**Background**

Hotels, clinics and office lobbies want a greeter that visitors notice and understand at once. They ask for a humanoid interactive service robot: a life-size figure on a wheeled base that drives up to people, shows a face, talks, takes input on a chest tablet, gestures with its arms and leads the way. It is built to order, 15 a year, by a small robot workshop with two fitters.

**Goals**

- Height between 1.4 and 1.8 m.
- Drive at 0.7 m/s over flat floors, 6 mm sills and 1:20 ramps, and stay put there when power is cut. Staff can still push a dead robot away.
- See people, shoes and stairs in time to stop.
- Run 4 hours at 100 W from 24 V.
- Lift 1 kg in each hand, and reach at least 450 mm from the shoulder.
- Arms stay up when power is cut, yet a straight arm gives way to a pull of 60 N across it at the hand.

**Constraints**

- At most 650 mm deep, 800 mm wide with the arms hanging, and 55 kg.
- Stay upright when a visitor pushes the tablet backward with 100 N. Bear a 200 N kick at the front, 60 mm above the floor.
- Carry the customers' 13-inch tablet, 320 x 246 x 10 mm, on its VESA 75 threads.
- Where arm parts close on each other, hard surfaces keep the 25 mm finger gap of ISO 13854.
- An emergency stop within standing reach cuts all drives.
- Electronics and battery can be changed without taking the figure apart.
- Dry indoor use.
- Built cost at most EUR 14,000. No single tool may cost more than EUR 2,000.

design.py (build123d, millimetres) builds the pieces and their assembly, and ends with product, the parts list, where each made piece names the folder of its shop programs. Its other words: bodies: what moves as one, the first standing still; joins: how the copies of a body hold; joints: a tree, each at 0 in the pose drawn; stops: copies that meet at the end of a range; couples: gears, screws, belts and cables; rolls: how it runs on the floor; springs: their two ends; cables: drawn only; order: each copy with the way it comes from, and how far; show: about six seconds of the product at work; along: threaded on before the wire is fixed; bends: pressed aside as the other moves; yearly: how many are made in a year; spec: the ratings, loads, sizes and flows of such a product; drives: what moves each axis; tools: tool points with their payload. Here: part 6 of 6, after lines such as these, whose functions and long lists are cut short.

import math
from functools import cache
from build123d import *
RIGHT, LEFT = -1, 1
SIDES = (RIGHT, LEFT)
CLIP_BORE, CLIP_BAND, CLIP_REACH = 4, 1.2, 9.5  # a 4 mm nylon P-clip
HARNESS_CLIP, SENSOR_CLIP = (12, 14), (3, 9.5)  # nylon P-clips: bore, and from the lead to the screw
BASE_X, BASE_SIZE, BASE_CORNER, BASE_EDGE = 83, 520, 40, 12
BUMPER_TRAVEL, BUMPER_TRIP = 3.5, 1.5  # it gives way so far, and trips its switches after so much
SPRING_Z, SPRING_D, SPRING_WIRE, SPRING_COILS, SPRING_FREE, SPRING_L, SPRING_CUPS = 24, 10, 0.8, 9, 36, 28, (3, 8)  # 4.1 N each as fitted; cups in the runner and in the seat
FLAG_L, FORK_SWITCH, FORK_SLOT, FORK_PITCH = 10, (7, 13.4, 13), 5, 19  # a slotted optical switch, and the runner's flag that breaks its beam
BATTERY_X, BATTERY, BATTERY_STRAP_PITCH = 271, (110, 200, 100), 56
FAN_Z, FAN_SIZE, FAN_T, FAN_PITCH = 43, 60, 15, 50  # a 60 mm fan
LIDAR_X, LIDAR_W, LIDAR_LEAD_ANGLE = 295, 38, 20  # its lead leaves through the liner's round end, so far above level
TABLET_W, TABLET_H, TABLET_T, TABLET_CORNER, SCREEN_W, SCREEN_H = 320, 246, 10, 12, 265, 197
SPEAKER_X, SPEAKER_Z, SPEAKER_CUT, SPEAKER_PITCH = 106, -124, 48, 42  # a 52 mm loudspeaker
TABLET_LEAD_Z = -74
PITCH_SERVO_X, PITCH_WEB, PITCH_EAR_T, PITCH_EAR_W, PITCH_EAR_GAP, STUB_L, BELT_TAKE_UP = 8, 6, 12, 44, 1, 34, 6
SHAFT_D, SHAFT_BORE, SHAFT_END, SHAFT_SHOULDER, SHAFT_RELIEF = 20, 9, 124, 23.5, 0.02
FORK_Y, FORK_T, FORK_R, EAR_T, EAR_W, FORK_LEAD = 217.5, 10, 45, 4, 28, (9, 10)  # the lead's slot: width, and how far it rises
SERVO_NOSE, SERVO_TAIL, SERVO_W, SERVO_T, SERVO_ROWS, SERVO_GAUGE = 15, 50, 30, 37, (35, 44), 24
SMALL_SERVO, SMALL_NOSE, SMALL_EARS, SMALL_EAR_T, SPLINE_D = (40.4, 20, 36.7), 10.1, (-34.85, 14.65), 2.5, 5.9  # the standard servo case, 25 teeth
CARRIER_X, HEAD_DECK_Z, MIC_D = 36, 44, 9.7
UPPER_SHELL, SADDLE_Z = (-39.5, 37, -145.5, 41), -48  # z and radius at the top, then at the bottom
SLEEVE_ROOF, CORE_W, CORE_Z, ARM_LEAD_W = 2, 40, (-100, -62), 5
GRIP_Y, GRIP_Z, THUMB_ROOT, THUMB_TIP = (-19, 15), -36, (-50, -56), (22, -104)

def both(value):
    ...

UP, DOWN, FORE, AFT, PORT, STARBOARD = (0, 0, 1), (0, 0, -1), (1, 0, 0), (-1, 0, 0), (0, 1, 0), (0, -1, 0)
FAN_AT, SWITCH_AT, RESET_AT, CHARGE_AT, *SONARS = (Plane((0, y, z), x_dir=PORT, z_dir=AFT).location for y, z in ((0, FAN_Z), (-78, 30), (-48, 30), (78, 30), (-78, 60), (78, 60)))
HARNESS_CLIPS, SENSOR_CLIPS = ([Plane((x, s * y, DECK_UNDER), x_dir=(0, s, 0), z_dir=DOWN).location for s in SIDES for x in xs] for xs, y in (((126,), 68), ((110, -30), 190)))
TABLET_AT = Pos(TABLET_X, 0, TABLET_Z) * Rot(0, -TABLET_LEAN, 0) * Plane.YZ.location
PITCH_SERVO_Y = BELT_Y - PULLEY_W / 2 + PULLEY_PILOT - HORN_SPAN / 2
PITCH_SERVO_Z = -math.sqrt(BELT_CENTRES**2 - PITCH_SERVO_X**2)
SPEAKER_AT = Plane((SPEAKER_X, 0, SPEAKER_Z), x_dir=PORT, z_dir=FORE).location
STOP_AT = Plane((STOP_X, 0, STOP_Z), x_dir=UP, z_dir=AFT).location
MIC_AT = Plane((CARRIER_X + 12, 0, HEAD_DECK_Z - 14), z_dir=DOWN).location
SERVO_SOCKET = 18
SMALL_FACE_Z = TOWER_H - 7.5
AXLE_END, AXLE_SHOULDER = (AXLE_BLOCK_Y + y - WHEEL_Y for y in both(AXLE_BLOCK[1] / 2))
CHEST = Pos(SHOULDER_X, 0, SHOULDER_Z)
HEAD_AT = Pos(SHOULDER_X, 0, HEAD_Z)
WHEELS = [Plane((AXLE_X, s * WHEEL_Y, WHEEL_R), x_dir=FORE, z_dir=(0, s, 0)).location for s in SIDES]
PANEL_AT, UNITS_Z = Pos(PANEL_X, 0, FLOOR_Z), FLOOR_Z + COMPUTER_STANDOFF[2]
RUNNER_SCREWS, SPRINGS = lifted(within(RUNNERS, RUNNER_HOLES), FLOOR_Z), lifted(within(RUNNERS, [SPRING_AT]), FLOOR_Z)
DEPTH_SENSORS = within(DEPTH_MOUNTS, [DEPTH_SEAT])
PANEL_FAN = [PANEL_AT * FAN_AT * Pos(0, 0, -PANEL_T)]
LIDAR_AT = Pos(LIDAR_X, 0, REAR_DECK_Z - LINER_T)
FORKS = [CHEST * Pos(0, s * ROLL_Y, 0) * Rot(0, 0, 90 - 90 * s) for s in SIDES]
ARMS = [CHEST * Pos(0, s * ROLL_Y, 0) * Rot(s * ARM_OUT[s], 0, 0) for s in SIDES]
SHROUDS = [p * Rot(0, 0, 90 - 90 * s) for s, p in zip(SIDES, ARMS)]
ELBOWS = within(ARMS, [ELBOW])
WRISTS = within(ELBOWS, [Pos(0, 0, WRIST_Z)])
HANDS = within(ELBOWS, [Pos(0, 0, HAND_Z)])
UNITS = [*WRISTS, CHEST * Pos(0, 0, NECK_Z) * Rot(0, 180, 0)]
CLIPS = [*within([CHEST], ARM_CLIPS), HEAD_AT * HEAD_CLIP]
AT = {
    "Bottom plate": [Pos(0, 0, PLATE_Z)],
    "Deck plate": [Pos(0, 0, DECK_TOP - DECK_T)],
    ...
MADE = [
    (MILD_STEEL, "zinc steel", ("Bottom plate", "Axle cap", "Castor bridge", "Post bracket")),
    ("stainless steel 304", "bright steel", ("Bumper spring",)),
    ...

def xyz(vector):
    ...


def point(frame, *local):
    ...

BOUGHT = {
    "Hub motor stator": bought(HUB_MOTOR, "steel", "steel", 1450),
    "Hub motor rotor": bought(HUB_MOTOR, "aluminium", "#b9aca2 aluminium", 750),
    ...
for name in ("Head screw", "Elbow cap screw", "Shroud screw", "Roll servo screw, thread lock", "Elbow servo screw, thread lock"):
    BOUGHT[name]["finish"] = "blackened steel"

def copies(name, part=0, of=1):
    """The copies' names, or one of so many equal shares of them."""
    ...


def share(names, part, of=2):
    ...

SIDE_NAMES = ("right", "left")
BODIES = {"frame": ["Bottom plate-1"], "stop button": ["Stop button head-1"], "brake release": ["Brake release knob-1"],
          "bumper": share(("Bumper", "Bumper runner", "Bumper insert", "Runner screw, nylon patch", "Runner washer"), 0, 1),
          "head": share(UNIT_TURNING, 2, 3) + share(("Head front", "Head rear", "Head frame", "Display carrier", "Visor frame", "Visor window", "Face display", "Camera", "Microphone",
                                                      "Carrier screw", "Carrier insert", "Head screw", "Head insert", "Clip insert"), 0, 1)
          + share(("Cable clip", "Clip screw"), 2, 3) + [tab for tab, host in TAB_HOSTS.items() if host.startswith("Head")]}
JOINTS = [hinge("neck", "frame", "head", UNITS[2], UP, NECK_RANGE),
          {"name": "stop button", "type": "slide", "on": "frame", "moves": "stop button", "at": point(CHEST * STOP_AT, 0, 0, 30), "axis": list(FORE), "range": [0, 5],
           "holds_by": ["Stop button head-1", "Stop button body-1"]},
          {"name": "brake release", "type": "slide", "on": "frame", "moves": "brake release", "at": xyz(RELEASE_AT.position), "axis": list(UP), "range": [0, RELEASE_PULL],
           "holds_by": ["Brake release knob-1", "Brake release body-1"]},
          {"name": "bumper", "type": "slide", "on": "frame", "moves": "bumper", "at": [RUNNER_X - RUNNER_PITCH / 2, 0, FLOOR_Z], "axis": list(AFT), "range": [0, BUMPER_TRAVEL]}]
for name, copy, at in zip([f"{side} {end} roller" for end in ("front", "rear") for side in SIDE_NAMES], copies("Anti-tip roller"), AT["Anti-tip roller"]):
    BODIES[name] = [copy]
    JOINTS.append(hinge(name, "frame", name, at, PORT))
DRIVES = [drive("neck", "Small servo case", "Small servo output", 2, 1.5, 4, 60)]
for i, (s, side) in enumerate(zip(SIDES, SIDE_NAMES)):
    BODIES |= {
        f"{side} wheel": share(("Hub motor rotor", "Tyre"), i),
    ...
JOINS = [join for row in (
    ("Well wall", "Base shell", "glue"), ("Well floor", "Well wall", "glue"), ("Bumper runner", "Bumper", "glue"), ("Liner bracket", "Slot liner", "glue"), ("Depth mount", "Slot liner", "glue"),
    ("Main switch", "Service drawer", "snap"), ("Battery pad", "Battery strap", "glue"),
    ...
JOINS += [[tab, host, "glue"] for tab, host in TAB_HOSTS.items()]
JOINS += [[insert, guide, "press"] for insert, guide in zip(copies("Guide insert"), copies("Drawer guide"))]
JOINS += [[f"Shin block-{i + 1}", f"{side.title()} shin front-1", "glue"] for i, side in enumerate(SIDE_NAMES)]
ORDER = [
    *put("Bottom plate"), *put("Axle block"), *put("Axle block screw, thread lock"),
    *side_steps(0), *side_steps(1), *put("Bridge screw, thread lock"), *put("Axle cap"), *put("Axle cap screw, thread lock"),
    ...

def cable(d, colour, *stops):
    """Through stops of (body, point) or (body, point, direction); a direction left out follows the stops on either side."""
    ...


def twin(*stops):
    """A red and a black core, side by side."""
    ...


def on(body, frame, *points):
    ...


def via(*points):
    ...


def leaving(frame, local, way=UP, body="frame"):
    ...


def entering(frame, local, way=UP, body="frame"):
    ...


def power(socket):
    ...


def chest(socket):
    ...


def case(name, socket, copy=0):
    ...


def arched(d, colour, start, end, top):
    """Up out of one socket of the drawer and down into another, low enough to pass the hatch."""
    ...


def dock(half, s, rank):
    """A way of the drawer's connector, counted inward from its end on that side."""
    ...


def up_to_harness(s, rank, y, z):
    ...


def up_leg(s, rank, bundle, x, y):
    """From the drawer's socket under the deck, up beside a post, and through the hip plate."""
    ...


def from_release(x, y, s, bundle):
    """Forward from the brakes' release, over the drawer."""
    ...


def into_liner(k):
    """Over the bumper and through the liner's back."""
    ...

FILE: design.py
def base_cables(i):
    """One side's leads to wheel, bumper and sensors, and its brake's release."""
    s, axle = SIDES[i], WHEELS[i] * Pos(0, 0, AXLE_END)
    clips = [("frame", (clip * Pos(0, 0, SENSOR_CLIP[0] / 2 + CLIP_BAND)).position - Vector(x, 0), AFT) for clip in SENSOR_CLIPS[2 * i:2 * i + 2] for x in both(6)]
    return [
        arched(2.5, "grey", case("Wheel driver", 3 + 2 * i), dock("plug", s, 0), 90),
        cable(2.5, "grey", leaving(*dock("socket", s, 0)), *via((198, s * 72, 86), (208, s * 106, 72), (219, s * 128, 49)), entering(AT["Bumper switch"][i], (0, -s * (FORK_SWITCH[1] / 2 - 0.3), 9), (0, -s, 0))),
        arched(3, "grey", case("Computer", 1 + 8 * i), dock("plug", s, 1), 100),
        cable(3, "grey", leaving(*dock("socket", s, 1)), *via((198, s * 68, 96), (212, s * 120, 100), (262, s * 176, 88), (290, s * 196, 74)), entering(*case("Cliff sensor", 0, i))),
        cable(3, "grey", leaving(*case("Cliff sensor", 0, i)), *via((286, s * 204, 78), (246, s * 192, 108), (150, s * 190, 174)), *clips, *via((-66, s * 202, 164), (-88, s * 228, 112)),
              entering(*case("Cliff sensor", 0, 2 + i))),
        arched(6, "black", case("Wheel driver", 6 - 2 * i), dock("plug", s, 2), 98 + 7 * i),
        cable(6, "black", leaving(*dock("socket", s, 2)), *via((197, s * 64, 104), (196, s * 122, 114), (185, s * 168, 105)), ("frame", axle.position + Vector(0, 0, 2), (0, s, 0))),
        cable(4, "black", *from_release(2, s * 2.5, s, (-2.4, -2.9)), *via((154, s * 84, 162), (158, s * 130, 122), (173, s * 172, 99)), ("frame", axle.position - Vector(0, 0, 3), (0, s, 0))),
        cable(3, "grey", leaving(*dock("socket", s, 3)), *via((193, s * 48, 122), (190, s * 98, 160), (200, s * 138, 175)), *into_liner(2 * i), entering(DEPTH_SENSORS[i], (0, 0, 3), DOWN)),
    ]


def in_chest(*points):
    return on("frame", CHEST, *points)


def clipped(i, body, way):
    """Straight through a P-clip."""
    middle = (CLIPS[i] * Pos(0, 0, CLIP_BORE / 2 + CLIP_BAND)).position
    return [(body, middle + Vector(way) * along, way) for along in both(6)]


def arm_cables(i):
    """Each lead that crosses a joint loops round its axis, and is drawn at its longest: the loop slackens inside the cap or the drum as the joint closes."""
    s, side = SIDES[i], SIDE_NAMES[i]
    upper, fore = f"{side} upper arm", f"{side} forearm"
    return [
        cable(3.5, "black", leaving(*chest(f"{side} pitch")), *in_chest((-36, s * 28, -78), (-44, s * 56, -84), (-32, s * 90, -88)),
              entering(CHEST, (PITCH_SERVO_X - SERVO_W / 2 + 4, s * PITCH_SERVO_Y, PITCH_SERVO_Z + SERVO_SOCKET), AFT)),
        cable(4, "black", leaving(*chest(f"{side} arm")), *in_chest((-34, s * 38, -64), (-30, s * 42, -30), (-4, s * 42, -6), (24, s * 46, 6)), *clipped(i, "frame", (0, s, 0)),
              *in_chest((23, s * 93, 5), (6, s * 104, 1)), leaving(CHEST, (0, s * (SHAFT_END - 4), 0), (0, s, 0)), leaving(CHEST, (0, s * (FORK_Y - 1), 0), (0, s, 0), f"{side} shoulder"),
              leaving(FORKS[i], (0, -29.5, 9), (0, 0.3, 1), f"{side} shoulder"), *on(upper, SHROUDS[i], (0, -18, 26), (0, 2, 31), (0, 24, 22), (0, 33, 2), (0, 29, -13)),
              entering(SHROUDS[i], (0, SERVO_W / 2 - 4, -SERVO_SOCKET), PORT, upper)),
        cable(3.5, "black", leaving(SHROUDS[i], (0, 4 - SERVO_W / 2, -SERVO_SOCKET), (0, -1, -0.3), upper), *on(upper, SHROUDS[i], (0, -21, -28), (0, -21, SADDLE_Z), (0, -22.5, CORE_Z[1]), (0, -23, CORE_Z[0] + 4)),
              *on(upper, ARMS[i], (-17, -s * 23, -114), (-24.5, -s * 7, -126), (-22.5, 0, -140), (-21.5, 0, -154)), entering(ELBOWS[i], (4 - SERVO_W / 2, 0, SERVO_SOCKET), (-1, 0, 0.2), upper)),
        cable(3.5, "black", leaving(ELBOWS[i], (SERVO_W / 2 - 4, 0, SERVO_SOCKET), FORE, upper), *on(upper, ELBOWS[i], (26, 0, 12), (29, 0, -4), (20, 1, -21), (2, 4, -28)),
              *on(fore, ELBOWS[i], (-13, 13, -22), (-18.5, 23.5, -24), (-17, 23.5, -38), (-8, 14, -58), (18, 2, -84), (24, 0, -100)),
              entering(WRISTS[i], (SMALL_NOSE, 0, SMALL_FACE_Z + SMALL_SERVO[2] - 4), FORE, fore)),
    ]


def panel_back(at, depth):
    return entering(PANEL_AT * at, (0, 0, -depth), DOWN)


# Rails
#   24 V 25 A, battery: 30 A main fuse on the power board; the charge socket feeds it through a 5 A fuse and a diode. The charger's plug bridges the third pin to the wheel driver's inhibit.
#   24 V 15 A, wheels: both stop relays, 15 A fuse, wheel driver, which gives each motor 12 A for its rated torque and 29 A for its peak; one cable to each hub motor carries its phases, brake, Hall sensors and encoder. The brakes close when the rail drops,
#     and the knob on the rear deck pulls both open, so that the robot can be pushed. The driver feeds the bumper's two switches, and stops forward travel by itself when a beam or a lead breaks.
#     It brakes at 2 m/s2 at most, which keeps the castors down.
#   24 V 8.7 A, 18.6 A at peak, servos: both stop relays, 15 A fuse, 2 x 1.5 mm2 up the left leg to the chest board. That has a fused RS-485 socket for each arm's chain (roll, elbow, wrist:
#     2.9 A, 6.2 at peak, fuse 7), each pitch servo (1.25 A, 2.5, fuse 4) and the neck (0.4 A, 1.2, fuse 2), and makes 5 V for its controller and the loudspeaker's amplifier.
#   12 V 3.5 A, logic: 5 A fuse, main switch, logic converter, which limits at 5 A what its 0.75 mm2 leads carry, to the computer and, up the right leg, the tablet, which talks over Wi-Fi.
#     The computer feeds the fan, and feeds and reads lidar, depth, cliff and ultrasonic sensors and the face display with camera and microphone; each side's depth and cliff sensors share a bus,
#     which branches in the drawer's socket. It commands the chest board over a serial link beside the audio, which has a return of its own, and the wheel driver over RS-485.
#     The depth sensors see a shoe or a stair 500 ahead of the tyres, and a stop from 0.7 m/s takes 255. It reverses at 0.1 m/s at most, and stops from that in 13.
#   Stop loop, 24 V 0.1 A: one four-core lead from the power board up the left leg to the stop button. One contact breaks the coils' feed and the other their return; the brake release's contact
#     lies in the feed too. Two relays in series cut wheels and servos, and leave the computer on. A latch keeps them off until the reset button is pressed, and the reset runs through the
#     break contact of each, so that a welded relay bars it. The drives charge through a resistor and a resettable fuse before the second relay closes. The computer reads the rail behind each relay.
# Cables of 3 mm and more hold several cores. All that leave the drawer pass its blind-mate connector, so no lead in the base has slack; the battery and the liner's three sensors have a plug
# in the lead. Each arm's lead is drawn through its shaft with bare crimped contacts, which then click into the plug's housing. No plug fits a socket with another job; the plugs are left out
CABLES = [
    cable(7, "red", leaving(AT["Battery"][0], (-BATTERY[0] / 2, 4, 84), (-1, 0, -0.5)), entering(*dock("socket", LEFT, 7))),
    arched(7, "red", dock("plug", LEFT, 7), power("battery"), 102),
    cable(4, "red", leaving(*power("charge")), *via((30, 66, 92), (-60, 82, 76)), panel_back(CHARGE_AT, 16)),
    cable(2, "yellow", leaving(*case("Wheel driver", 2)), *via((140, -30, 88), (0, 56, 88), (-60, 72, 86), (-110, 75, 70)), panel_back(CHARGE_AT * Pos(-3.3, -1.9), 16)),
    cable(4, "red", leaving(*power("switch")), *via((-30, 44, 106), (-66, -50, 106), (-100, -78, 76)), panel_back(SWITCH_AT, 17)),
    cable(3, "blue", leaving(*power("reset")), *via((-24, -14, 92), (-70, -42, 94), (-122, -50, 94), (-140, -50, 84)), entering(PANEL_AT * RESET_AT, (0, 0, -20), STARBOARD)),
    cable(3, "grey", leaving(*power("status")), *via((-20, -14, 96)), entering(*case("Computer", 4))),
    arched(6, "red", power("wheels"), case("Wheel driver", 0), 100),
    cable(4, "red", leaving(*power("logic")), *via((16, 42, 92), (80, 46, 96)), entering(*case("Logic converter", 0))),
    arched(4, "red", case("Logic converter", 1), case("Computer", 10), 105),
    *twin(leaving(*case("Computer", 7)), *via((-56, 16, 98), (-140, 6, 111)), entering(PANEL_FAN[0], (0, -FAN_SIZE / 2, -8), (0, -0.4, -1))),
    arched(3, "grey", case("Computer", 0), case("Wheel driver", 1), 95),
    *(cable(3, "grey", leaving(*case("Computer", 2 + 6 * i)), *via((-64, s * 44, 100)), panel_back(SONARS[i], 24)) for i, s in enumerate(SIDES)),
    *base_cables(0), *base_cables(1),
    cable(3, "yellow", *from_release(-3, 0, LEFT, (-4.4, 0.6)), *[(body, at, *(-Vector(w) for w in way)) for body, at, *way in up_to_harness(LEFT, 4, -4.4, 0.6)[2::-1]]),
    arched(3, "grey", case("Computer", 6), dock("plug", RIGHT, 7), 107),
    cable(3, "grey", leaving(*dock("socket", RIGHT, 7)), *via((190, -4, 134), (198, -1, 170)), *into_liner(1), entering(LIDAR_AT, (-LIDAR_W / 2, 0, -15), AFT)),
    arched(6, "red", power("servos"), dock("plug", LEFT, 6), 96),
    cable(6, "red", *up_leg(LEFT, 6, (2.9, 0), 3, 0), *in_chest((16, 86, -270), (-20, 76, -210), (-42, 54, -156)), entering(*chest("supply"))),
    arched(4, "yellow", power("stop"), dock("plug", LEFT, 5), 90),
    cable(4, "yellow", *up_leg(LEFT, 5, (-1.4, 3.6), -4, 0), *in_chest((10, 76, -272), (-24, 40, -232), (-54, 14, -166), (-56, 12, -80), (-42, 12, -44)), entering(CHEST * STOP_AT, (-9.85, 14, -39), AFT)),
    arched(4, "grey", case("Computer", 3), dock("plug", RIGHT, 4), 104),
    cable(4, "grey", *up_leg(RIGHT, 4, (2.4, -2.4), -4, -2), *in_chest((12, -84, -270), (-20, -42, -232), (-42, -20, -166)), entering(*chest("link"))),
    arched(4, "red", case("Logic converter", 2), dock("plug", RIGHT, 5), 108),
    cable(4, "red", *up_leg(RIGHT, 5, (2.4, 2.4), 4, -2), *in_chest((62, -64, -260), (62, -8, -190), (60, 0, -112), (84, 0, TABLET_LEAD_Z - 2)), leaving(CHEST, (SPEAKER_X + 16, 0, TABLET_LEAD_Z), FORE),
          entering(CHEST * TABLET_AT, (0, 3, -TABLET_T), (0, -0.4, -1))),
    arched(4, "grey", case("Computer", 5), dock("plug", RIGHT, 6), 109),
    cable(4, "grey", *up_leg(RIGHT, 6, (-2.4, 2.4), 0, 3), *in_chest((18, -96, -270), (-22, -98, -190), (-52, -96, -90), (-54, -60, 10), (-51, -22, 52), (-42, -4, 82), (-34, 0, 106)),
          *clipped(2, "head", UP), *on("head", HEAD_AT, (-35, 0, HEAD_DECK_Z + 4), (-20, 0, 92)), entering(AT["Face display"][0], (0, -6, -8), DOWN, "head")),
    cable(2.5, "grey", leaving(AT["Face display"][0], (0, 14, -8), DOWN, "head"), *on("head", HEAD_AT, (22, 0, 150)), entering(AT["Camera"][0], (0, 0, -22), DOWN, "head")),
    *twin(leaving(AT["Face display"][0], (20, -14, -8), DOWN, "head"), *on("head", HEAD_AT, (36, 10, 94)), entering(HEAD_AT, (MIC_AT.position.X, 0, 74), UP, "head"),
          entering(AT["Microphone"][0], (0, 0, -5), DOWN, "head")),
    cable(3.5, "black", leaving(*chest("neck")), *in_chest((-28, -3, -62), (-24, -6, -38)), entering(UNITS[2], (SMALL_NOSE, 0, SMALL_FACE_Z + SMALL_SERVO[2] - 4), (1, 0, 0.6))),
    *twin(leaving(*chest("speaker")), *in_chest((-32, -44, -136), (-26, -76, -146), (4, -88, -164), (44, -68, -182), (72, -22, -170)), entering(CHEST * SPEAKER_AT, (0, -20, -24), STARBOARD)),
    *arm_cables(0), *arm_cables(1),
]

product = {
    "name": "Humanoid reception robot",
    "yearly": 15,
    "pieces": {name: {"folder": name.lower().replace(" ", "_"), "material": material, "finish": finish} for material, finish, names in MADE for name in names} | BOUGHT,
    "bodies": BODIES,
    "joins": JOINS,
    "joints": JOINTS,
    "couples": [{"follows": f"{side} pitch pulley", "drive": f"{side} shoulder pitch", "between": share(("Small pulley", "Big pulley"), i), "belt": f"Timing belt-{i + 1}"} for i, side in enumerate(SIDE_NAMES)],
    "rolls": {"along": list(FORE), "wheels": [row for i, side in enumerate(SIDE_NAMES) for row in ([f"{side} wheel", f"Tyre-{i + 1}"], [f"{side} castor wheel", f"Castor wheel-{i + 1}"])]},
    "bends": [[f"{lip}-{i + 1}", f"{other}-{i + 1}"] for i in range(len(SIDES)) for lip, other in (("Upper arm shell", "Forearm lip"), ("Forearm lip", "Upper arm shell"))],
    "springs": [{"copy": copy, "from": ["frame", xyz(at.position)], "to": ["bumper", point(at, 0, 0, SPRING_L)]} for copy, at in zip(copies("Bumper spring"), SPRINGS)],
    "stops": [{"joint": "bumper", "at": at, "between": ["Runner screw, nylon patch-1", "Bottom plate-1"]} for at in (0, BUMPER_TRAVEL)],
    "drives": DRIVES,
    "tools": [{"on": f"{side.title()} hand-1", "at": point(HANDS[i], 0, SIDES[i] * GRIP_Y[1], 2 * GRIP_Z), "payload_kg": 1} for i, side in enumerate(SIDE_NAMES)],
    "cables": CABLES,
    "order": ORDER,
    "show": [
        {"move": {"roll": 500, "neck": -25}, "seconds": 1.5},
        {"move": {"right shoulder pitch": 75, "right shoulder roll": 25, "right elbow": 95, "right wrist": 70}, "seconds": 1.6},
        {"move": {"right shoulder roll": 5, "right elbow": 70, "right wrist": 20}, "seconds": 0.7},
        {"move": {"right shoulder pitch": 25, "right shoulder roll": 0, "right elbow": 65, "right wrist": 0, "neck": 0}, "seconds": 1.2},
        {"move": {"right shoulder pitch": 0, "right elbow": 0, "left shoulder pitch": 55, "left shoulder roll": 45, "left elbow": 30, "left wrist": -70, "neck": 40}, "seconds": 1.5},
        {"move": {"roll": 900, "left shoulder pitch": 0, "left shoulder roll": 0, "left elbow": 0, "left wrist": 0, "neck": 0}, "seconds": 1.5},
    ],
    "spec": {"size": [590, 710, 1600], "grams": 43000, "volts": 24, "watts": 100, "run_hours": 4,
             "loads": [{"on": "Tablet-1", "newtons": 100, "way": list(AFT), "at": point(CHEST * TABLET_AT, 0, 0, 0)},
                       {"on": "Bumper-1", "newtons": 200, "way": list(AFT), "at": [BASE_X + BASE_SIZE / 2, 0, 60]}]},
}
